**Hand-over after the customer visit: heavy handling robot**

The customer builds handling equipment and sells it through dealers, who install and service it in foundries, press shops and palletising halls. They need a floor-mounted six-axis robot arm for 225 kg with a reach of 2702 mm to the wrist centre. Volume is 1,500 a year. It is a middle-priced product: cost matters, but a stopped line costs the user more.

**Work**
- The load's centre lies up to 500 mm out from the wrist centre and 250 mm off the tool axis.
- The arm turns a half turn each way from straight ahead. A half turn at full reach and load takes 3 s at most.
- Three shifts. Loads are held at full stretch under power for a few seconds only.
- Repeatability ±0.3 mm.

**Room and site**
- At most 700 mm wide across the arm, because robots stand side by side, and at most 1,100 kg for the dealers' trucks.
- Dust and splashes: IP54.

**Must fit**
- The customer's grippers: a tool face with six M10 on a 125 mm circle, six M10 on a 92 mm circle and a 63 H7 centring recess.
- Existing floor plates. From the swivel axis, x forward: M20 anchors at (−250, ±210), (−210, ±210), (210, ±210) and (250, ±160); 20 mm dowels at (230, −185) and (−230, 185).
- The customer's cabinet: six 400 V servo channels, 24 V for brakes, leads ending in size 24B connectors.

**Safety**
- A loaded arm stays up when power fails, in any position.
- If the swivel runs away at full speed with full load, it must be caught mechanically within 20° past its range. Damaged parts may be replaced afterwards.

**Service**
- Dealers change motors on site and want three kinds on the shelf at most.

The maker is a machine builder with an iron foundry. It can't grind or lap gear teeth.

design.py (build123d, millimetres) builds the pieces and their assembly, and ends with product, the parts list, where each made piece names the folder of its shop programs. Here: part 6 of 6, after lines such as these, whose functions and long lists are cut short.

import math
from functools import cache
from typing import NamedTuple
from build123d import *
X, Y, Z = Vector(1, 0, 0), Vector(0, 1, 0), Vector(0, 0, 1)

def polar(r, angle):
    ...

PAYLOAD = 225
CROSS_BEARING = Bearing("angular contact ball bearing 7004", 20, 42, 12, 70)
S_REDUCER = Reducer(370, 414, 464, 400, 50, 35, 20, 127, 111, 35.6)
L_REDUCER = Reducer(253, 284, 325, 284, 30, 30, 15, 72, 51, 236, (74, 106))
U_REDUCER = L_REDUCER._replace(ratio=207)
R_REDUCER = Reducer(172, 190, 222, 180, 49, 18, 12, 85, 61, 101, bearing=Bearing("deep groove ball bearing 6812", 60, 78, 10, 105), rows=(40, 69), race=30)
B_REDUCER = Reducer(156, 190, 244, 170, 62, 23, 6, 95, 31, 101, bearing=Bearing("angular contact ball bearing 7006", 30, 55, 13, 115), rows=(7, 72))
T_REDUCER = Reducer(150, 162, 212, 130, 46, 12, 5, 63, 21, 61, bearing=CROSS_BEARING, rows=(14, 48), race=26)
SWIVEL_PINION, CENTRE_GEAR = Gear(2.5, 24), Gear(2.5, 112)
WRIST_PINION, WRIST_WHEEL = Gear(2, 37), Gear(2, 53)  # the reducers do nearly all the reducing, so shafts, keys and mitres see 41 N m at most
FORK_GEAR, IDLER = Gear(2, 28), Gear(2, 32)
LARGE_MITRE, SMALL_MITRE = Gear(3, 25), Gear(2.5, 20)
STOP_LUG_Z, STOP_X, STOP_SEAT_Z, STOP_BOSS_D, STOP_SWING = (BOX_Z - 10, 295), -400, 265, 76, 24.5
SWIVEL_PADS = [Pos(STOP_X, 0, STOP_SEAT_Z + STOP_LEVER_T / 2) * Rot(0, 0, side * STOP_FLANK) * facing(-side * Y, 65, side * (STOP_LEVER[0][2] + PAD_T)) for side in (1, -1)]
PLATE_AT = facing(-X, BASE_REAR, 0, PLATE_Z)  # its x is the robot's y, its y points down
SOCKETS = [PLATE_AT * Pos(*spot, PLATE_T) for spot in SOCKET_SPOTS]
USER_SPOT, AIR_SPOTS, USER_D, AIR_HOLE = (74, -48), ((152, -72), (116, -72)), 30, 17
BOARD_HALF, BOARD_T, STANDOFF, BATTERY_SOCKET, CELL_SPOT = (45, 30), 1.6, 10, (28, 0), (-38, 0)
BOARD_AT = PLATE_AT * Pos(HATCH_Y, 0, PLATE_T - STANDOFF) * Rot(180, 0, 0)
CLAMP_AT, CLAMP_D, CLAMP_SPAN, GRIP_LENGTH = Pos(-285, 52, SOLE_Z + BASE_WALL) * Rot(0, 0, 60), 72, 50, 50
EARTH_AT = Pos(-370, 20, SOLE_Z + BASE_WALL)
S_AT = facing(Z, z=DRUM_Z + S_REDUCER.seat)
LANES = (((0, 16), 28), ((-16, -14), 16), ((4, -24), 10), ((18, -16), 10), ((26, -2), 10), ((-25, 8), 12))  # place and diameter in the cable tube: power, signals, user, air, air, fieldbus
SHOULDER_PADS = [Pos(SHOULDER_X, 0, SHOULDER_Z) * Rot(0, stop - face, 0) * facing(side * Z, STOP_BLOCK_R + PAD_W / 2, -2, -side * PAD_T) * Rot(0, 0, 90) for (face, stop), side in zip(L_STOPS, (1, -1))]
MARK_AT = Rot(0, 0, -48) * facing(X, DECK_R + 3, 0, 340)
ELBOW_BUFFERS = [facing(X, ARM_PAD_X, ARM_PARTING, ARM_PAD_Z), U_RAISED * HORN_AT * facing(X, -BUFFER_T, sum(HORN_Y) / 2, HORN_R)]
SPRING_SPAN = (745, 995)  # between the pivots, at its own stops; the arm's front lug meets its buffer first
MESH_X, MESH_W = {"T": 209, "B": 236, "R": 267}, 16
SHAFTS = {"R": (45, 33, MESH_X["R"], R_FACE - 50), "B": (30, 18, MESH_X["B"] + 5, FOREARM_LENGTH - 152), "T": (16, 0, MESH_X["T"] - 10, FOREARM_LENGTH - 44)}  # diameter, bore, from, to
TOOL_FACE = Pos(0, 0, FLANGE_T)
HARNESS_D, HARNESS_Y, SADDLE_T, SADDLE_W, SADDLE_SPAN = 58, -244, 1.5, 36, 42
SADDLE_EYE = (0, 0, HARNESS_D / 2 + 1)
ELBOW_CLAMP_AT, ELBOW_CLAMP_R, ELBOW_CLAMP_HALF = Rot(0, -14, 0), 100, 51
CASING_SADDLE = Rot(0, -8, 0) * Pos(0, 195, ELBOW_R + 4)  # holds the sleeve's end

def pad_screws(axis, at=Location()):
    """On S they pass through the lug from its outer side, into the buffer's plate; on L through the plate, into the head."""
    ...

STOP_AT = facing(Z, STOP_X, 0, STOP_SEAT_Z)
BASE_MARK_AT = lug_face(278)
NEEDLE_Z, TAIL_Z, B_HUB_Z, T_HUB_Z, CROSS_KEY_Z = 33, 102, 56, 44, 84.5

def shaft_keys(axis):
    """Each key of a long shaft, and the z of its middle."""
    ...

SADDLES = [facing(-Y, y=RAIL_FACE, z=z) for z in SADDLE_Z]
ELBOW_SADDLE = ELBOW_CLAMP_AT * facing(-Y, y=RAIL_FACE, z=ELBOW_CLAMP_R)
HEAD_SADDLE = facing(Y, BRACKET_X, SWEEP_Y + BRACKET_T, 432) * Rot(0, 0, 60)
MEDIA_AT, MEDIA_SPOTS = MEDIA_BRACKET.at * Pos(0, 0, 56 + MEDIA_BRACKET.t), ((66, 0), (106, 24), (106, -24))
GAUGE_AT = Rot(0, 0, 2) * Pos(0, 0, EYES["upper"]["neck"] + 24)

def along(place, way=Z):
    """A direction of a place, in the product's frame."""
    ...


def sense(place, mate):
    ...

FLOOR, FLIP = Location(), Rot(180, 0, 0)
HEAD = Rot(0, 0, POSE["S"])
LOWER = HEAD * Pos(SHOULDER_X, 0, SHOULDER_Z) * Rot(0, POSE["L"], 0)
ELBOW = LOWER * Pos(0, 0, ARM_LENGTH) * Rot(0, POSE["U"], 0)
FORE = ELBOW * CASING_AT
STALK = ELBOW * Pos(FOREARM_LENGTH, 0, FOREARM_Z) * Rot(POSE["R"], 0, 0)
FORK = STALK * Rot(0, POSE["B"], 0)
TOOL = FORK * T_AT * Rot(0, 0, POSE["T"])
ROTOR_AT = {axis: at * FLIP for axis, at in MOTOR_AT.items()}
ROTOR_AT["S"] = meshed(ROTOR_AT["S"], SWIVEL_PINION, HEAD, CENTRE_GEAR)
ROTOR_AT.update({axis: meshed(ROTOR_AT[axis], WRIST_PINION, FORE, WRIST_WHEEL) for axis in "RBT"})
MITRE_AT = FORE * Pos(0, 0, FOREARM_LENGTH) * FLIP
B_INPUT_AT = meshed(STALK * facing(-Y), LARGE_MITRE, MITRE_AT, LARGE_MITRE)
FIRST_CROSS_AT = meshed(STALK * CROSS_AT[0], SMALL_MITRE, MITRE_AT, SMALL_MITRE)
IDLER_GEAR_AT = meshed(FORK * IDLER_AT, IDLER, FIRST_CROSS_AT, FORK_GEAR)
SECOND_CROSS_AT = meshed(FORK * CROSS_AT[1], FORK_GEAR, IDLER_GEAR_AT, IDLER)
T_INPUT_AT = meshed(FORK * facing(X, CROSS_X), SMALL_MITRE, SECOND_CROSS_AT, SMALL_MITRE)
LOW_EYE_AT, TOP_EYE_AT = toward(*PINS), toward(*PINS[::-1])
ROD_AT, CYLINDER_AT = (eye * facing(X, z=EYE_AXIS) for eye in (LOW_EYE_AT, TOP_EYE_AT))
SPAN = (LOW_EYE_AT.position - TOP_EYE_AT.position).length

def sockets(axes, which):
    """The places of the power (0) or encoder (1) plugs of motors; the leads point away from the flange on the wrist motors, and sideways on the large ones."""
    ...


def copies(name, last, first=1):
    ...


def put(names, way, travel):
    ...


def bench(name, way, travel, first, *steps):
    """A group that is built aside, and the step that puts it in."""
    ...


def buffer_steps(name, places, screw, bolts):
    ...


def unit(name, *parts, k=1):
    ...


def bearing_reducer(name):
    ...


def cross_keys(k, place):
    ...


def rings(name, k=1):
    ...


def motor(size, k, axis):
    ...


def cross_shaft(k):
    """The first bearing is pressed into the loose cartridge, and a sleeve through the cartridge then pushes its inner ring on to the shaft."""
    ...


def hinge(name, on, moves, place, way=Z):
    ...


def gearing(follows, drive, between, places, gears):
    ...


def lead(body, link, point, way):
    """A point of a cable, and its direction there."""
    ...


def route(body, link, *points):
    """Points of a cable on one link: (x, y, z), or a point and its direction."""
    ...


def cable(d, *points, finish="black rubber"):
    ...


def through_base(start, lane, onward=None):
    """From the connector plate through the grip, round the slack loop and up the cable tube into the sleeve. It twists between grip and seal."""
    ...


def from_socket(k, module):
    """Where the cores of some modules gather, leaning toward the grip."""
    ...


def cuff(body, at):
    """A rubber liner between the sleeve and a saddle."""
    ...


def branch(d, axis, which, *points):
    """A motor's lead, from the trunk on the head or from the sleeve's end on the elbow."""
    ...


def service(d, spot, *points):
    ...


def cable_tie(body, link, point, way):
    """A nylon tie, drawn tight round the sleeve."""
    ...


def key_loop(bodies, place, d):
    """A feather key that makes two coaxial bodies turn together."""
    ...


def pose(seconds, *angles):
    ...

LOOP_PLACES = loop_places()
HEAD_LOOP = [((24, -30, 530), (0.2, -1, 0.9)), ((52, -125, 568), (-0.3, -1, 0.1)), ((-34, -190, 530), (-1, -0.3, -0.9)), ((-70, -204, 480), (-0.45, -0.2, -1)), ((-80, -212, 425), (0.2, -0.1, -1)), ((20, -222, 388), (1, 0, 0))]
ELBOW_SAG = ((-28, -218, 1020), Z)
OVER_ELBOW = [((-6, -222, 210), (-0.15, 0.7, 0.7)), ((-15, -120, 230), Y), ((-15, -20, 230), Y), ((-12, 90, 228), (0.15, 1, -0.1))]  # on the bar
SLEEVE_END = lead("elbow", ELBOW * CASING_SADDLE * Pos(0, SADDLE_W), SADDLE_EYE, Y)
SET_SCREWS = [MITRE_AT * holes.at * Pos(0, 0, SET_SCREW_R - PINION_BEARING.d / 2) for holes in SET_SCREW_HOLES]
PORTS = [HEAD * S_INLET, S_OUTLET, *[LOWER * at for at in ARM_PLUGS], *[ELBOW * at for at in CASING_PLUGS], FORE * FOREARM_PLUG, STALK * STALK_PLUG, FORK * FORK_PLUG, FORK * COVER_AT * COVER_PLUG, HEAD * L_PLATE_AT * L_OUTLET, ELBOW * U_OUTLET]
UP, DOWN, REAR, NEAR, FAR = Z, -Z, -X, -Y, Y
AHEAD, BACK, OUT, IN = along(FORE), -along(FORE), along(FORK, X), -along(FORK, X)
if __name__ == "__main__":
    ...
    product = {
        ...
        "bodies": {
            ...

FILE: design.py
            "R rotor": ["Wrist motor rotor-1", "Wrist motor key-1", "Roll pinion-1", "Small washer-1", "Wrist pinion screw-1"],
            "B rotor": ["Wrist motor rotor-2", "Wrist motor key-2", "Bend pinion-1", "Small washer-2", "Wrist pinion screw-2"],
            "T rotor": ["Wrist motor rotor-3", "Wrist motor key-3", "Twist pinion-1", "Small washer-3", "Wrist pinion screw-3"],
            "R shaft": ["Roll wheel-1", "Roll shaft-1", "Tube key-1", "Tube key-2", "Hub bearing outer ring-1", "Shaft bearing inner ring-1", "Roll reducer input-1", *copies("Roll reducer inner ring", 2)],
            "B shaft": ["Bend wheel-1", "Bend shaft-1", "Tube key-3", "Long tube key-1", "Wheel bearing outer ring-2", "Hub bearing inner ring-1"],
            "T shaft": ["Twist wheel-1", "Twist shaft-1", "Bar key-1", "Long bar key-1", "Wheel bearing inner ring-1", "Wheel bearing inner ring-2"],
            "wrist base": [
                "Roll reducer carrier-1", "Roll carrier ring-1", "Wrist base-1", *copies("Wrist base screw", 12), "Pinion housing-1", *copies("Housing screw", 4),
                "Pinion bearing outer ring-1", "Pinion bearing outer ring-2", "Bend reducer carrier-1", "Bend carrier ring-1", *copies("Bend carrier screw", 12),
                "Cartridge-1", *copies("Cartridge screw", 4), "Cross bearing outer ring-1", "Cross bearing outer ring-2", "Fork bearing inner ring-1",
                "Cartridge ring-1", "Grease plug-8", *copies("Roll reducer outer ring", 2), *copies("Bend reducer outer ring", 2), "Small dowel-3", "Large dowel-7",
            ],
            "B mitre": ["Pinion bearing inner ring-1", "Pinion bearing inner ring-2", "Bend mitre shaft-1", "Large shim-1", "Lock nut-1", "Needle bearing outer ring-1", "Tail bearing outer ring-1", "Tail spacer-1", *copies("Spacer set screw", 2), "Pinion spacer-1"],
            "T mitre": ["Needle bearing inner ring-1", "Twist mitre shaft-1", "Twist shim-1", "Tail bearing inner ring-1", "Tail circlip-1"],
            "wrist body": [
                "Wrist body-1", "Bend reducer case-1", "Bend reducer ring-1", "Round cover-1", *copies("Round cover screw", 14), "Cartridge-2",
                *copies("Cartridge screw", 8, 5), "Cross bearing outer ring-3", "Cross bearing outer ring-4", "Fork bearing outer ring-1", "Fork seal-1",
                "Idler pin-1", "Idler spacer-1", "Idler bearing inner ring-1", "Gear cover-1", "Gear cover ring-1", *copies("Gear cover screw", 8),
                "Twist reducer case-1", "Twist reducer ring-1", *copies("Twist case screw", 12), "Grease plug-9", "Grease plug-10", *copies("Round cover washer", 14),
                "Small dowel-4", "Small dowel-5", *copies("Bend case screw", 8), *copies("Gear cover washer", 8),
            ],
            "B input": ["Bend reducer input-1", "Bend mitre gear-1", "Tube key-4", "Bend shim-1", *copies("Bend reducer inner ring", 2)],
            "first cross": ["Cross bearing inner ring-1", "Cross bearing inner ring-2", "Cross shaft-1", "Cross spacer-1", "Cross key-1", "Cross key-2", "Small shim-1", "Small washer-4", "Fork gear screw-1"],
            "second cross": [
                "Cross bearing inner ring-3", "Cross bearing inner ring-4", "Cross shaft-2", "Cross spacer-2", "Cross key-3", "Cross key-4", "Small shim-2", "Fork gear-2",
                "Small washer-5", "Fork gear screw-2",
            ],
            "T input": ["Cross key-5", "Cross key-6", "Small shim-3", "Twist reducer input-1", "Twist mitre gear-1", *copies("Twist reducer inner ring", 2)],
            "first gear": ["Fork gear-1"],
            "idler": ["Idler bearing outer ring-1", "Idler gear-1"],
            "flange": ["Twist reducer carrier-1", "Twist carrier ring-1", *copies("Twist reducer outer ring", 2), "Tool flange-1", "Small dowel-6", *copies("Flange screw", 12)],
        },
        "joints": [
            hinge("S", "base", "head", FLOOR),
            hinge("L", "head", "lower arm", LOWER, Y),
            hinge("U", "lower arm", "elbow", ELBOW, Y),
            hinge("R", "elbow", "wrist base", STALK, X),
            hinge("B", "wrist base", "wrist body", FORK, Y),
            hinge("T", "wrist body", "flange", TOOL),
            *[hinge(f"{axis} motor", "head" if axis in "SL" else "elbow", f"{axis} rotor", ROTOR_AT[axis]) for axis in "SLURBT"],
            hinge("centre gear", "head", "centre gear", HEAD * S_AT),
            *[hinge(f"{axis} shaft", "elbow", f"{axis} shaft", FORE * Pos(0, 0, MESH_X[axis])) for axis in "RBT"],
            *[hinge(f"{axis} mitre", "wrist base", f"{axis} mitre", MITRE_AT * Pos(0, 0, NEEDLE_Z)) for axis in "BT"],
            hinge("B input", "wrist body", "B input", B_INPUT_AT),  # counted from the reducer's case
            hinge("first cross", "wrist base", "first cross", FIRST_CROSS_AT),
            hinge("first gear", "wrist body", "first gear", FIRST_CROSS_AT * Pos(0, 0, CROSS_KEY_Z)),
            hinge("idler", "wrist body", "idler", IDLER_GEAR_AT),
            hinge("second cross", "wrist body", "second cross", SECOND_CROSS_AT),
            hinge("T input", "wrist body", "T input", T_INPUT_AT),
            hinge("spring pivot", "lower arm", "spring cylinder", TOP_EYE_AT),
            {"name": "spring stroke", "type": "slide", "on": "spring cylinder", "moves": "spring rod", "at": CYLINDER_AT.position, "axis": along(CYLINDER_AT), "range": [end - SPAN for end in SPRING_SPAN]},
            {**hinge("stop lever", "base", "stop lever", STOP_AT), "range": [-STOP_SWING, STOP_SWING]},
        ],
        "loops": [
            {"between": ["spring rod", "head"], "at": LOW_EYE_AT.position, "axis": along(LOW_EYE_AT)},
            key_loop(["first cross", "first gear"], FIRST_CROSS_AT * Pos(0, 0, CROSS_KEY_Z), CROSS_BEARING.d),  # so B adds to T at its motor
            *[key_loop([f"{axis} shaft", f"{axis} mitre"], FORE * Pos(0, 0, shaft_keys(axis)[1][1]), SHAFTS[axis][0]) for axis in "BT"],  # and R adds to B and T
        ],
        "followers": [{"joint": "stop lever", "between": ["Stop lever-1", "Turning head-1"], "pushed": True}],
        "couples": [
            {"follows": "centre gear", "drive": "S", "ratio": S_REDUCER.ratio, "between": ["Swivel reducer input-1", "Swivel reducer carrier-1"], "unit": True},
            gearing("S motor", "centre gear", ["Swivel pinion-1", "Centre gear-1"], (ROTOR_AT["S"], HEAD), (SWIVEL_PINION, CENTRE_GEAR)),
            {"follows": "L motor", "drive": "L", "ratio": L_REDUCER.ratio, "between": ["Shoulder reducer input-1", "Shoulder reducer case-1"], "unit": True},
            {"follows": "U motor", "drive": "U", "ratio": U_REDUCER.ratio, "between": ["Elbow reducer input-1", "Elbow reducer carrier-1"], "unit": True},
            {"follows": "R shaft", "drive": "R", "ratio": R_REDUCER.ratio, "between": ["Roll reducer input-1", "Roll reducer carrier-1"], "unit": True},
            gearing("R motor", "R shaft", ["Roll pinion-1", "Roll wheel-1"], (ROTOR_AT["R"], FORE), (WRIST_PINION, WRIST_WHEEL)),
            {"follows": "B input", "drive": "B", "ratio": B_REDUCER.ratio + 1, "between": ["Bend reducer input-1", "Bend reducer carrier-1"], "unit": True},  # the carrier stands and the case turns against the input, which adds one
            {"follows": "B mitre", "drive": "B input", "ratio": sense(MITRE_AT, B_INPUT_AT) * B_REDUCER.ratio / (B_REDUCER.ratio + 1), "between": ["Bend mitre shaft-1", "Bend mitre gear-1"]},  # 1 to 1, less that turn of the case
            gearing("B motor", "B shaft", ["Bend pinion-1", "Bend wheel-1"], (ROTOR_AT["B"], FORE), (WRIST_PINION, WRIST_WHEEL)),
            {"follows": "T input", "drive": "T", "ratio": T_REDUCER.ratio, "between": ["Twist reducer input-1", "Twist reducer carrier-1"], "unit": True},
            gearing("second cross", "T input", ["Cross shaft-2", "Twist mitre gear-1"], (SECOND_CROSS_AT, T_INPUT_AT), (SMALL_MITRE, SMALL_MITRE)),
            gearing("idler", "second cross", ["Idler gear-1", "Fork gear-2"], (IDLER_GEAR_AT, SECOND_CROSS_AT), (IDLER, FORK_GEAR)),
            gearing("first gear", "idler", ["Fork gear-1", "Idler gear-1"], (FIRST_CROSS_AT, IDLER_GEAR_AT), (FORK_GEAR, IDLER)),
            gearing("T mitre", "first cross", ["Twist mitre shaft-1", "Cross shaft-1"], (MITRE_AT, FIRST_CROSS_AT), (SMALL_MITRE, SMALL_MITRE)),
            gearing("T motor", "T shaft", ["Twist pinion-1", "Twist wheel-1"], (ROTOR_AT["T"], FORE), (WRIST_PINION, WRIST_WHEEL)),
        ],

        # Ratios 166, 236, 207, 145, 145 and 87, at 85 % efficiency or less; no motor passes 4000 rpm. Speeds are the top ones; the controller lowers them with the load.
        # The L brake holds 17000 N m at the joint, so the loaded arm stays up if the gas is lost.
        # One degree past each end of their ranges S, L and U meet polyurethane buffers, which hold the drives' peak torque: 45 MPa on S, 33 on L and 18 on U.
        # The S stop also takes the loaded axis from full speed; L and U rely on the controller's limits and the brakes for that, and the wrist has those only.
        "drives": [
            {"joint": "S", "by": ["Main motor stator-1", "Main motor rotor-1"], "rated": 3100, "peak": 7800, "speed": 120, "brake": True},
            {"joint": "L", "by": ["Main motor stator-2", "Main motor rotor-2"], "rated": 5700, "peak": 14400, "speed": 97, "brake": True},
            {"joint": "U", "by": ["Main motor stator-3", "Main motor rotor-3"], "rated": 5000, "peak": 12600, "speed": 115, "brake": True},
            {"joint": "R", "by": ["Wrist motor stator-1", "Wrist motor rotor-1"], "rated": 1372, "peak": 3400, "speed": 145, "brake": True},
            {"joint": "B", "by": ["Wrist motor stator-2", "Wrist motor rotor-2"], "rated": 1372, "peak": 3300, "speed": 145, "brake": True, "with": "R"},
            {"joint": "T", "by": ["Wrist motor stator-3", "Wrist motor rotor-3"], "rated": 735, "peak": 1900, "speed": 220, "brake": True, "with": "B"},  # and with R
        ],
        "tools": [{"on": "Tool flange-1", "at": (TOOL * TOOL_FACE).position, "payload_kg": PAYLOAD}],
        # Every head that bears on light alloy (forearm, both wrist covers, motor plate, cable tube, spring caps) lies on a hardened washer and a machined seat,
        # and is tightened as class 8.8, M5 to 5.5, M6 to 9.5, M8 to 23 and M10 to 46 N m: 125 MPa under the washer.
        # Screws are class 12.9, elsewhere at full torque, and those that turn with a shaft are set with thread locker, which isn't listed
        # Connector plate, hatch and belly plate, which close the base with the cable seal, are bedded in liquid gasket, which isn't drawn
        "joins": [
            *[[standoff_, "Battery hatch-1", "press"] for standoff_ in copies("Standoff", 4)],
            ["Centre key-1", "Swivel reducer input-1", "press"], ["Centre gear-1", "Swivel reducer input-1", "press"], ["Centre bearing inner ring-1", "Swivel reducer input-1", "press"],
            ["Sleeve bearing inner ring-1", "Swivel reducer input-1", "press"],
            *[[f"{size} motor key-{k}", f"{size} motor rotor-{k}", "press"] for size in ("Main", "Wrist") for k in (1, 2, 3)],
            ["Input seal-1", "Motor plate-1", "press"], ["Input seal-2", "Elbow casing-1", "press"], ["Shaft seal-1", "Bearing holder-1", "press"], ["Shaft seal-2", "Forearm-1", "press"], ["Fork seal-1", "Wrist body-1", "press"],
            *[[f"Pivot bearing inner ring-{k}", f"Pivot pin-{k}", "press"] for k in (1, 2)],
            *[[f"{name} wheel-1", f"{name} shaft-1", "press"] for name in ("Roll", "Bend", "Twist")],
            *[[f"Tube key-{k}", shaft, "press"] for k, shaft in enumerate(["Roll shaft-1", "Roll shaft-1", "Bend shaft-1", "Bend reducer input-1"], 1)],
            ["Long tube key-1", "Bend shaft-1", "press"], ["Bar key-1", "Twist shaft-1", "press"], ["Long bar key-1", "Twist shaft-1", "press"],
            *[[f"Large dowel-{k}", f"{link}-1", "press"] for k, link in enumerate(["Base", "Turning head", "Turning head", "Lower arm", "Lower arm", "Elbow casing", "Wrist base"], 1)],
            *[[f"Small dowel-{k}", f"{link}-1", "press"] for k, link in enumerate(["Elbow casing", "Forearm", "Wrist base", "Wrist body", "Wrist body", "Tool flange"], 1)],
            ["Cable seal-1", "Cable tube-1", "press"], ["Harness grip-1", "Grip clamp-1", "clamp"], ["Support bearing inner ring-1", "Swivel pinion-1", "press"],
            *[[f"Wheel bearing inner ring-{k}", "Twist wheel-1", "press"] for k in (1, 2)], ["Wheel bearing outer ring-2", "Bend wheel-1", "press"],
            ["Hub bearing inner ring-1", "Bend wheel-1", "press"], ["Hub bearing outer ring-1", "Roll wheel-1", "press"],
            ["Shaft bearing inner ring-1", "Roll wheel-1", "press"],
            *[pair for k in (1, 2) for pair in ([f"Pinion bearing inner ring-{k}", "Bend mitre shaft-1", "press"], [f"Pinion bearing outer ring-{k}", "Pinion housing-1", "press"])],
            ["Needle bearing inner ring-1", "Twist mitre shaft-1", "press"], ["Needle bearing outer ring-1", "Bend mitre shaft-1", "press"],
            ["Tail bearing inner ring-1", "Twist mitre shaft-1", "press"], ["Tail bearing outer ring-1", "Bend mitre shaft-1", "press"], ["Tail circlip-1", "Twist mitre shaft-1", "snap"],
            ["Bend mitre gear-1", "Bend reducer input-1", "press"], ["Twist mitre gear-1", "Twist reducer input-1", "press"],
            *[pair for k in (1, 2, 3, 4) for pair in ([f"Cross bearing inner ring-{k}", f"Cross shaft-{(k + 1) // 2}", "press"], [f"Cross bearing outer ring-{k}", f"Cartridge-{(k + 1) // 2}", "press"])],
            *[[f"Cross key-{2 * k - n}", shaft, "press"] for k, shaft in enumerate(["Cross shaft-1", "Cross shaft-2", "Twist reducer input-1"], 1) for n in (1, 0)],
            ["Fork bearing inner ring-1", "Cartridge-1", "press"], ["Fork bearing outer ring-1", "Wrist body-1", "press"],
            ["Idler pin-1", "Wrist body-1", "press"], ["Idler bearing inner ring-1", "Idler pin-1", "press"], ["Idler bearing outer ring-1", "Idler gear-1", "press"],
        ],
        "carries": [{"on": ["Tool flange-1"], "newtons": round(9.81 * PAYLOAD)}],
        "stands": False,
        "mounted": ["Base-1"],
        # Rails, all from the cabinet. The main socket carries the 9 poles of S, L and U in five modules, and the 12 of the brakes in one;
        # the second socket the 9 poles of R, B and T in three modules, and the 24 of the encoders and the 2 of their battery in three:
        # up to 380 V three-phase from six servo amplifiers, against 336 V of back-EMF at top speed; 20 A rated and 51 A peak to each of S, L and U (6 mm2, on 70 A and 75 A poles),
        # 8 A and 21 A to each of R, B and T (2.5 mm2, on 40 A and 36 A poles); the leads are robot cable, made to twist;
        # 24 V, 1 A to each brake, on two more cores of the motor's power lead; 5 V, 0.3 A and a serial pair to each encoder, on its encoder lead;
        # 3.6 V from the lithium cell on the battery board to all encoders while the cabinet is off.
        # An earth core runs from its socket to each motor's frame, and a wire of its own to a stud in the base.
        # Each amplifier guards its motor against overload by its current and time; the breaker is in the cabinet.
        # The stop buttons on cabinet and pendant open the amplifiers' contactors and the 24 V, and the brakes close. The arm has no fan and no other sensor.
        "cables": [
            through_base(from_socket(0, 3.5), LANES[0]),
            cable(16, from_socket(1, 1), lead("base", LOOP_PLACES[0], (*LANES[0][0], -GRIP_LENGTH), Z)),  # the wrist motors' cores join the trunk
            through_base(from_socket(1, 4), LANES[1]),
            through_base(lead("base", PLATE_AT, (*USER_SPOT, -15), -Z), LANES[2]),
            through_base(lead("base", PLATE_AT, (*AIR_SPOTS[1], -15), -Z), LANES[3]),
            through_base(lead("base", PLATE_AT, (*AIR_SPOTS[0], -15), -Z), LANES[4]),
            through_base(lead("base", PLATE_AT, (70, 80, -30), -Z), LANES[5], [(-20, -70, 545), (-50, -165, 566), (-112, -205, 480), (-128, -214, 400), ((-70, -218, 362), X), (20, -222, 388)]),  # empty tube for a fieldbus; it runs on in the sleeve
            cable(5, lead("base", SOCKETS[0], (-10, 40, -22), -Z), *route("base", FLOOR, ((-412, 88, 34), -Y), ((-420, 40, 28), (0.2, -1, -0.1))), lead("base", EARTH_AT, (-21, 0, 3.3), X), finish="#7fae2c plastic"),
            cable(4, lead("base", BOARD_AT, (*BATTERY_SOCKET, BOARD_T + 9), Z), *route("base", FLOOR, (-385, -30, 120), (-400, 80, 138), (-398, 160, 112)), lead("base", SOCKETS[1], (-10, 36, -22), Z)),
            cable(
                HARNESS_D,
                *route("head", HEAD, *HEAD_LOOP),
                lead("head", HEAD * HEAD_SADDLE, SADDLE_EYE, -Y), lead("head", HEAD, (312, HARNESS_Y, 575), (0.45, 0, 1)),
                lead("lower arm", LOWER, (42, HARNESS_Y, 130), (-0.15, 0, 1)), *[lead("lower arm", LOWER * at, SADDLE_EYE, Y) for at in SADDLES],
                lead("lower arm", LOWER, *ELBOW_SAG), lead("elbow", ELBOW * ELBOW_SADDLE, SADDLE_EYE, Y), *route("elbow", ELBOW * ELBOW_CLAMP_AT, *OVER_ELBOW), lead("elbow", ELBOW * CASING_SADDLE, SADDLE_EYE, Y), SLEEVE_END,
                finish="#a3aaa4 fabric",
            ),
            *[cable_tie("head", HEAD, *spot) for spot in HEAD_LOOP[2:5]],
            cable_tie("elbow", ELBOW * ELBOW_CLAMP_AT, *OVER_ELBOW[2]),
            cable_tie("head", HEAD * HEAD_SADDLE * Pos(0, -26), SADDLE_EYE, Y),
            *[cuff("lower arm", LOWER * at) for at in SADDLES], cuff("elbow", ELBOW * ELBOW_SADDLE),
            branch(16, "S", 0, (-25, 55, 480), (-130, 90, 540), (-255, 116, 592)),
            branch(7, "S", 1, (-40, 30, 490), (-90, 72, 590), (-215, 72, 645)),
            branch(16, "L", 0, (25, 62, 468), ((55, 125, 472), Y), (85, 240, 466), (160, 284, 480)),
            branch(7, "L", 1, (20, 50, 490), ((64, 125, 496), Y), (105, 250, 500), (215, 322, 550)),
            branch(16, "U", 0, (-62, 292, 212), (-128, 292, 180)),
            branch(7, "U", 1, (-44, 294, 184), (-72, 322, 116)),
            branch(12, "R", 0, (-55, 280, 232), (-108, 262, 282), (-92, 206, 299)),
            branch(6, "R", 1, (-50, 266, 232), (-100, 232, 274), (-92, 172, 296)),
            branch(12, "B", 0, (-66, 278, 214), (-132, 240, 252), (-128, 110, 305), (-128, -45, 326), (-156, -130, 322), (-108, -178, 258)),
            branch(6, "B", 1, (-58, 268, 216), (-108, 222, 250), (-76, 90, 280), (-74, -50, 272), (-96, -126, 252)),
            branch(12, "T", 0, (-62, 284, 222), (-138, 250, 272), (-140, 120, 330), (-132, -15, 362), (-156, -104, 412), (-102, -150, 400)),
            branch(6, "T", 1, (-54, 272, 226), (-114, 230, 266), (-90, 90, 306), (-88, -50, 324), (-90, -105, 368)),
            service(10, MEDIA_SPOTS[0], (8, 268, 216), (70, 236, 232), (130, 188, 258), ((195, 178, 274), X)),
            service(10, MEDIA_SPOTS[1], (10, 264, 204), (68, 226, 220), (112, 186, 240), ((150, 176, 250), X)),
            service(10, MEDIA_SPOTS[2], (4, 272, 228), (70, 246, 250), (112, 196, 284), ((150, 176, 298), X)),
        ],
        "order": [
            {"put": ["Base-1"]},
            put(copies("Floor stud", 3), DOWN, 30),
            put(["Harness grip-1", "Earth lug-1"], UP, 20),
            {"put": ["Grip clamp-1"], "path": [76 * UP, -Vector(CLAMP_AT.position.X, CLAMP_AT.position.Y), 160 * UP]},
            {"put": copies("Stud nut", 3), "path": [90 * UP, 220 * REAR]},
            *[{"put": names, "path": [15 * along(BASE_MARK_AT), 80 * UP]} for names in (["Zero mark-2"], copies("Zero mark screw", 4, 3))],
            *buffer_steps("Swivel", SWIVEL_PADS, "Swivel buffer screw", pad_screws("S")),
            put("Large dowel-1", UP, 20),
            *bench("swivel reducer", UP, 100, unit("Swivel reducer", "case", "carrier"), put("Swivel reducer ring-1", DOWN, 50), put("Swivel carrier ring-1", UP, 70)),
            put(copies("Swivel case screw", 20), UP, 90),
            *bench("centre gear", UP, 110, "Swivel reducer input-1", put(rings("Sleeve"), DOWN, 100), put("Centre key-1", X, 20), put("Centre gear-1", UP, 60), put(rings("Centre"), UP, 30)),
            *bench("head", UP, 150, "Turning head-1", put("Large dowel-2", DOWN, 20), put("Large dowel-3", NEAR, 20), *buffer_steps("Shoulder", [HEAD * at for at in SHOULDER_PADS], "Buffer screw", pad_screws("L"))),
            put(copies("Swivel carrier screw", 15), DOWN, 160),
            *bench("cable tube", UP, 220, "Cable tube-1", put("Cable tube ring-1", DOWN, 210), put("Tube end ring-1", DOWN, 30)),
            put(copies("Cable tube washer", 4), UP, 15),
            put(copies("Cable tube screw", 4), UP, 30),
            put("Cable seal-1", UP, 50),
            *bench("S motor", UP, 170, *motor("Main", 1, "S"), *bench("swivel pinion", DOWN, 90, "Swivel pinion-1", put(rings("Support"), UP, 100)), put("Swivel washer-1", DOWN, 80), put("Swivel pinion screw-1", DOWN, 100)),
            put(copies("Main motor screw", 4), UP, 50),
            *bench("shoulder reducer", NEAR, 40, unit("Shoulder reducer", "case", "carrier"), put("Shoulder reducer ring-1", NEAR, 60), put("Shoulder carrier ring-1", FAR, 10)),
            put(copies("Shoulder carrier screw", 27), FAR, 60),
            *bench("motor plate", FAR, 200, "Motor plate-1", put("Input seal-1", FAR, 30), put("Motor plate ring-1", NEAR, 20)),
            put(copies("Motor plate washer", 8), FAR, 50),
            put(copies("Motor plate screw", 8), FAR, 50),
            *bench("L motor", FAR, 200, *motor("Main", 2, "L"), put("Shoulder reducer input-1", NEAR, 90), put("Input gear screw-1", NEAR, 90)),
            put(copies("Main motor screw", 8, 5), FAR, 50),
            *bench("lower arm", NEAR, 150, "Lower arm-1", put(["Large dowel-4", "Large dowel-5"], FAR, 100), *[put(f"Elbow buffer-{k}", along(LOWER * at), 25) for k, at in enumerate(ELBOW_BUFFERS, 1)]),
            put(copies("Shoulder case screw", 27), NEAR, 120),
            *bench(
                "elbow", FAR, 120, "Elbow casing-1",
                put("Large dowel-6", NEAR, 20),
                *bench("elbow reducer", NEAR, 80, unit("Elbow reducer", "case", "carrier"), put("Elbow reducer ring-1", FAR, 60), put("Elbow carrier ring-1", NEAR, 10)),
                put(copies("Elbow case screw", 24), NEAR, 70),
                put("Input seal-2", FAR, 120),
                *bench("U motor", FAR, 220, *motor("Main", 3, "U"), put("Elbow reducer input-1", NEAR, 90), put("Input gear screw-2", NEAR, 90)),
                put(copies("Main motor screw", 12, 9), FAR, 50),
            ),
            put(copies("Elbow carrier screw", 27), NEAR, 80),
            *bench(
                "wrist shafts", AHEAD, 140, "Roll shaft-1", put("Tube key-1", along(FORE, X), 10), *bench("roll wheel", BACK, 50, "Roll wheel-1", put(rings("Shaft"), AHEAD, 20)),
                *bench(
                    "bend shaft", BACK, 940, "Bend shaft-1", put("Tube key-3", along(FORE, X), 10), put("Bend wheel-1", BACK, 50), put(rings("Hub"), AHEAD, 840),
                    *bench("twist shaft", BACK, 980, "Twist shaft-1", put("Bar key-1", along(FORE, X), 10), put("Twist wheel-1", BACK, 60), put(rings("Wheel"), BACK, 20), put(rings("Wheel", 2), AHEAD, 980)),
                ),
            ),
            *[step for k, (axis, name) in enumerate(zip("RBT", ("Roll", "Bend", "Twist")), 1) for step in (
                *bench(f"{axis} motor", BACK, 130, *motor("Wrist", k, axis), put(f"{name} pinion-1", AHEAD, 60), put(f"Small washer-{k}", AHEAD, 70), put(f"Wrist pinion screw-{k}", AHEAD, 90)),
                put(copies("Wrist motor screw", 4 * k, 4 * k - 3), BACK, 40),
            )],
            *bench("bearing holder", AHEAD, 920, "Bearing holder-1", put("Shaft seal-1", AHEAD, 20), put("Holder ring-1", BACK, 20)),
            put("Small dowel-1", AHEAD, 15),
            *bench("forearm", AHEAD, 900, "Forearm-1", put("Small dowel-2", AHEAD, 15)),
            *[{"put": copies(name, 4 * k + 4, 4 * k + 1), "path": [45 * AHEAD, 60 * along(FORE, Vector(*polar(1, 90 * k)))]} for name in ("Forearm washer", "Forearm screw") for k in range(4)],
            put("Shaft seal-2", AHEAD, 310),
            put(["Tube key-2", "Long tube key-1", "Long bar key-1"], along(FORE, X), 10),
            *bench("roll reducer", AHEAD, 260, bearing_reducer("Roll"), put("Roll reducer ring-1", BACK, 50), put("Roll carrier ring-1", AHEAD, 10)),
            put(copies("Roll case screw", 16), AHEAD, 45),
            *bench(
                "wrist base", AHEAD, 160, "Wrist base-1",
                *bench(
                    "pinions", BACK, 170, "Bend mitre shaft-1", put("Large shim-1", BACK, 170), put(rings("Pinion"), BACK, 160),
                    *bench("twist pinion", AHEAD, 110, "Twist mitre shaft-1", put("Twist shim-1", BACK, 90), put(rings("Needle"), BACK, 90), put("Tail spacer-1", BACK, 70), put(rings("Tail"), BACK, 20), put("Tail circlip-1", BACK, 10)),
                    *[put(f"Spacer set screw-{k}", along(at), 10) for k, at in enumerate(SET_SCREWS, 1)],
                    put("Pinion spacer-1", BACK, 160), put("Pinion housing-1", BACK, 160), put(rings("Pinion", 2), BACK, 50), put("Lock nut-1", BACK, 30),
                ),
                put(copies("Housing screw", 4), BACK, 20),
                put("Cartridge ring-1", FAR, 10),
                put("Small dowel-3", BACK, 15),
            ),
            put(copies("Wrist base screw", 12), AHEAD, 50),
            *bench(
                "fork", OUT, 220, "Wrist body-1",
                put("Fork seal-1", FAR, 50),
                put("Small dowel-4", NEAR, 15),
                put("Small dowel-5", OUT, 15),
                *bench("second cross", FAR, 100, *cross_shaft(2)),
                put(copies("Cartridge screw", 8, 5), FAR, 50),
                *bench("twist reducer", OUT, 70, bearing_reducer("Twist"), put("Small shim-3", IN, 30), *cross_keys(3, T_INPUT_AT), put("Twist mitre gear-1", IN, 40), put("Twist reducer ring-1", IN, 60), put("Twist carrier ring-1", OUT, 10)),
                put(copies("Twist case screw", 12), OUT, 40),
            ),
            put("Large dowel-7", NEAR, 80),
            *bench("bend reducer", NEAR, 140, bearing_reducer("Bend"), put("Bend shim-1", FAR, 30), put("Tube key-4", along(B_INPUT_AT, X), 10), put("Bend mitre gear-1", FAR, 40), put("Bend carrier ring-1", FAR, 40), put("Bend reducer ring-1", NEAR, 20)),
            put(copies("Bend carrier screw", 12), NEAR, 120),
            *bench("first cross", FAR, 100, *cross_shaft(1), put(rings("Fork"), FAR, 50)),
            put(copies("Cartridge screw", 4), FAR, 50),
            put(copies("Bend case screw", 8), NEAR, 50),  # once the fork bearing has centred the wrist body
            put("Round cover-1", NEAR, 30),
            put(copies("Round cover washer", 14), NEAR, 30),
            put(copies("Round cover screw", 14), NEAR, 60),
            put("Idler pin-1", FAR, 40),
            put(copies("Fork gear", 2), FAR, 40),
            *bench("idler", FAR, 40, "Idler gear-1", put(rings("Idler"), NEAR, 25)),
            put(["Small washer-4", "Small washer-5", "Idler spacer-1"], FAR, 20),
            put(copies("Fork gear screw", 2), FAR, 30),
            *bench("gear cover", FAR, 30, "Gear cover-1", put("Gear cover ring-1", NEAR, 10)),
            put(copies("Gear cover washer", 8), FAR, 15),
            put(copies("Gear cover screw", 8), FAR, 30),
            *bench("tool flange", OUT, 20, "Tool flange-1", put("Small dowel-6", IN, 15)),
            put(copies("Flange screw", 12), OUT, 45),
            put(copies("Pivot pin", 2), NEAR, 30),
            put(copies("Pivot pin screw", 12), NEAR, 40),
            *bench("gas spring", NEAR, 100, unit("Spring", "cylinder", "rod"), put("Spring valve-1", along(CYLINDER_AT * GAUGE_AT, X), 20), put("Spring gauge-1", along(CYLINDER_AT), 15), put("Lower eye-1", -along(ROD_AT), 30), put("Upper eye-1", -along(CYLINDER_AT), 30)),
            put(rings("Pivot") + rings("Pivot", 2), NEAR, 70),
            put(copies("Pivot washer", 2), NEAR, 30),
            put(copies("Pivot end screw", 2), NEAR, 50),
            put(["Lower cap-1", "Upper cap-1"], NEAR, 40),
            put(copies("Cap washer", 12), NEAR, 10),
            put(copies("Lower cap screw", 6) + copies("Upper cap screw", 6), NEAR, 20),
            put(copies("Rail strap", 1), along(LOWER, -X), 260),
            put(copies("Strap screw", 2), along(LOWER, -X), 25),
            put("Cable rail-1", NEAR, 20),
            put(copies("Rail screw", 2), NEAR, 20),
            *[put(names, along(ELBOW * ELBOW_CLAMP_AT), 25) for names in ("Elbow bracket-1", copies("Elbow bracket screw", 2), "Cable guide-1", copies("Guide screw", 2))],
            *bench("media bracket", FAR, 70, "Media bracket-1", put(["User socket-2", "Air union-3", "Air union-4"], FAR, 30), put(["User socket nut-2", "Air union nut-3", "Air union nut-4"], NEAR, 20)),
            put(copies("Media screw", 2), FAR, 70),
            put("Cable hood-1", UP, 10),
            put(copies("Hood screw", 2), UP, 20),
            *bench("head bracket", NEAR, 100, "Head bracket-1", put("Saddle-4", FAR, 20), put(copies("Saddle screw", 8, 7), FAR, 15)),
            put(copies("Head bracket screw", 2), UP, 30),
            put(copies("Saddle", 3), NEAR, 20),
            put(copies("Saddle screw", 6), NEAR, 15),
            put("Saddle-5", along(ELBOW * CASING_SADDLE), 10),
            put(copies("Saddle screw", 10, 9), along(ELBOW * CASING_SADDLE), 15),
            *[put(f"{name} plug-{k}", along(at), 20) for which, name, axes in ((1, "Encoder", "SLURBT"), (0, "Main power", "SLU"), (0, "Power", "RBT")) for k, at in enumerate(sockets(axes, which), 1)],
            *[put(f"Grease plug-{k}", along(at), 15) for k, at in enumerate(PORTS, 1)],
            put("Stop lever-1", UP, 10),
            put("Stop bush-1", UP, 100),
            put("Stop screw-1", UP, 120),
            *bench(
                "connector plate", REAR, 40, "Connector plate-1", put(["Main socket-1", "Second socket-1", "User socket-1", "Air union-1", "Air union-2"], REAR, 30),
                put(copies("Socket screw", 8), REAR, 40), put(["User socket nut-1", "Air union nut-1", "Air union nut-2"], X, 25),
            ),
            put(copies("Connector plate screw", 10), REAR, 20),
            *bench("battery hatch", REAR, 40, "Battery hatch-1", put(copies("Standoff", 4), REAR, 20), put("Battery board-1", X, 10), put(copies("Board screw", 4), X, 15)),
            put(copies("Hatch screw", 12), REAR, 15),
            put("Zero mark-1", along(HEAD * MARK_AT), 10),
            put(copies("Zero mark screw", 2), along(HEAD * MARK_AT), 15),
            put("Belly plate-1", DOWN, 5),
            put(copies("Belly screw", 12), DOWN, 15),
        ],
        "show": [
            pose(1.6, 40, 75, -5, 0, -30, 0),
            pose(0.8, 40, 88, -8, 0, -42, -90),
            pose(1.4, -20, 40, -35, 90, -10, 0),
            pose(1.6, -140, 70, -20, 0, -20, 90),
            pose(1.6, 0, 0, 0, 0, 0, 0),
        ],
        "spec": {"grams": 1000000, "size": [None, 625, None], "mates": [["Tool flange-1", "PCD 125"], ["Tool flange-1", "PCD 92"]], "ip": 54},
    }
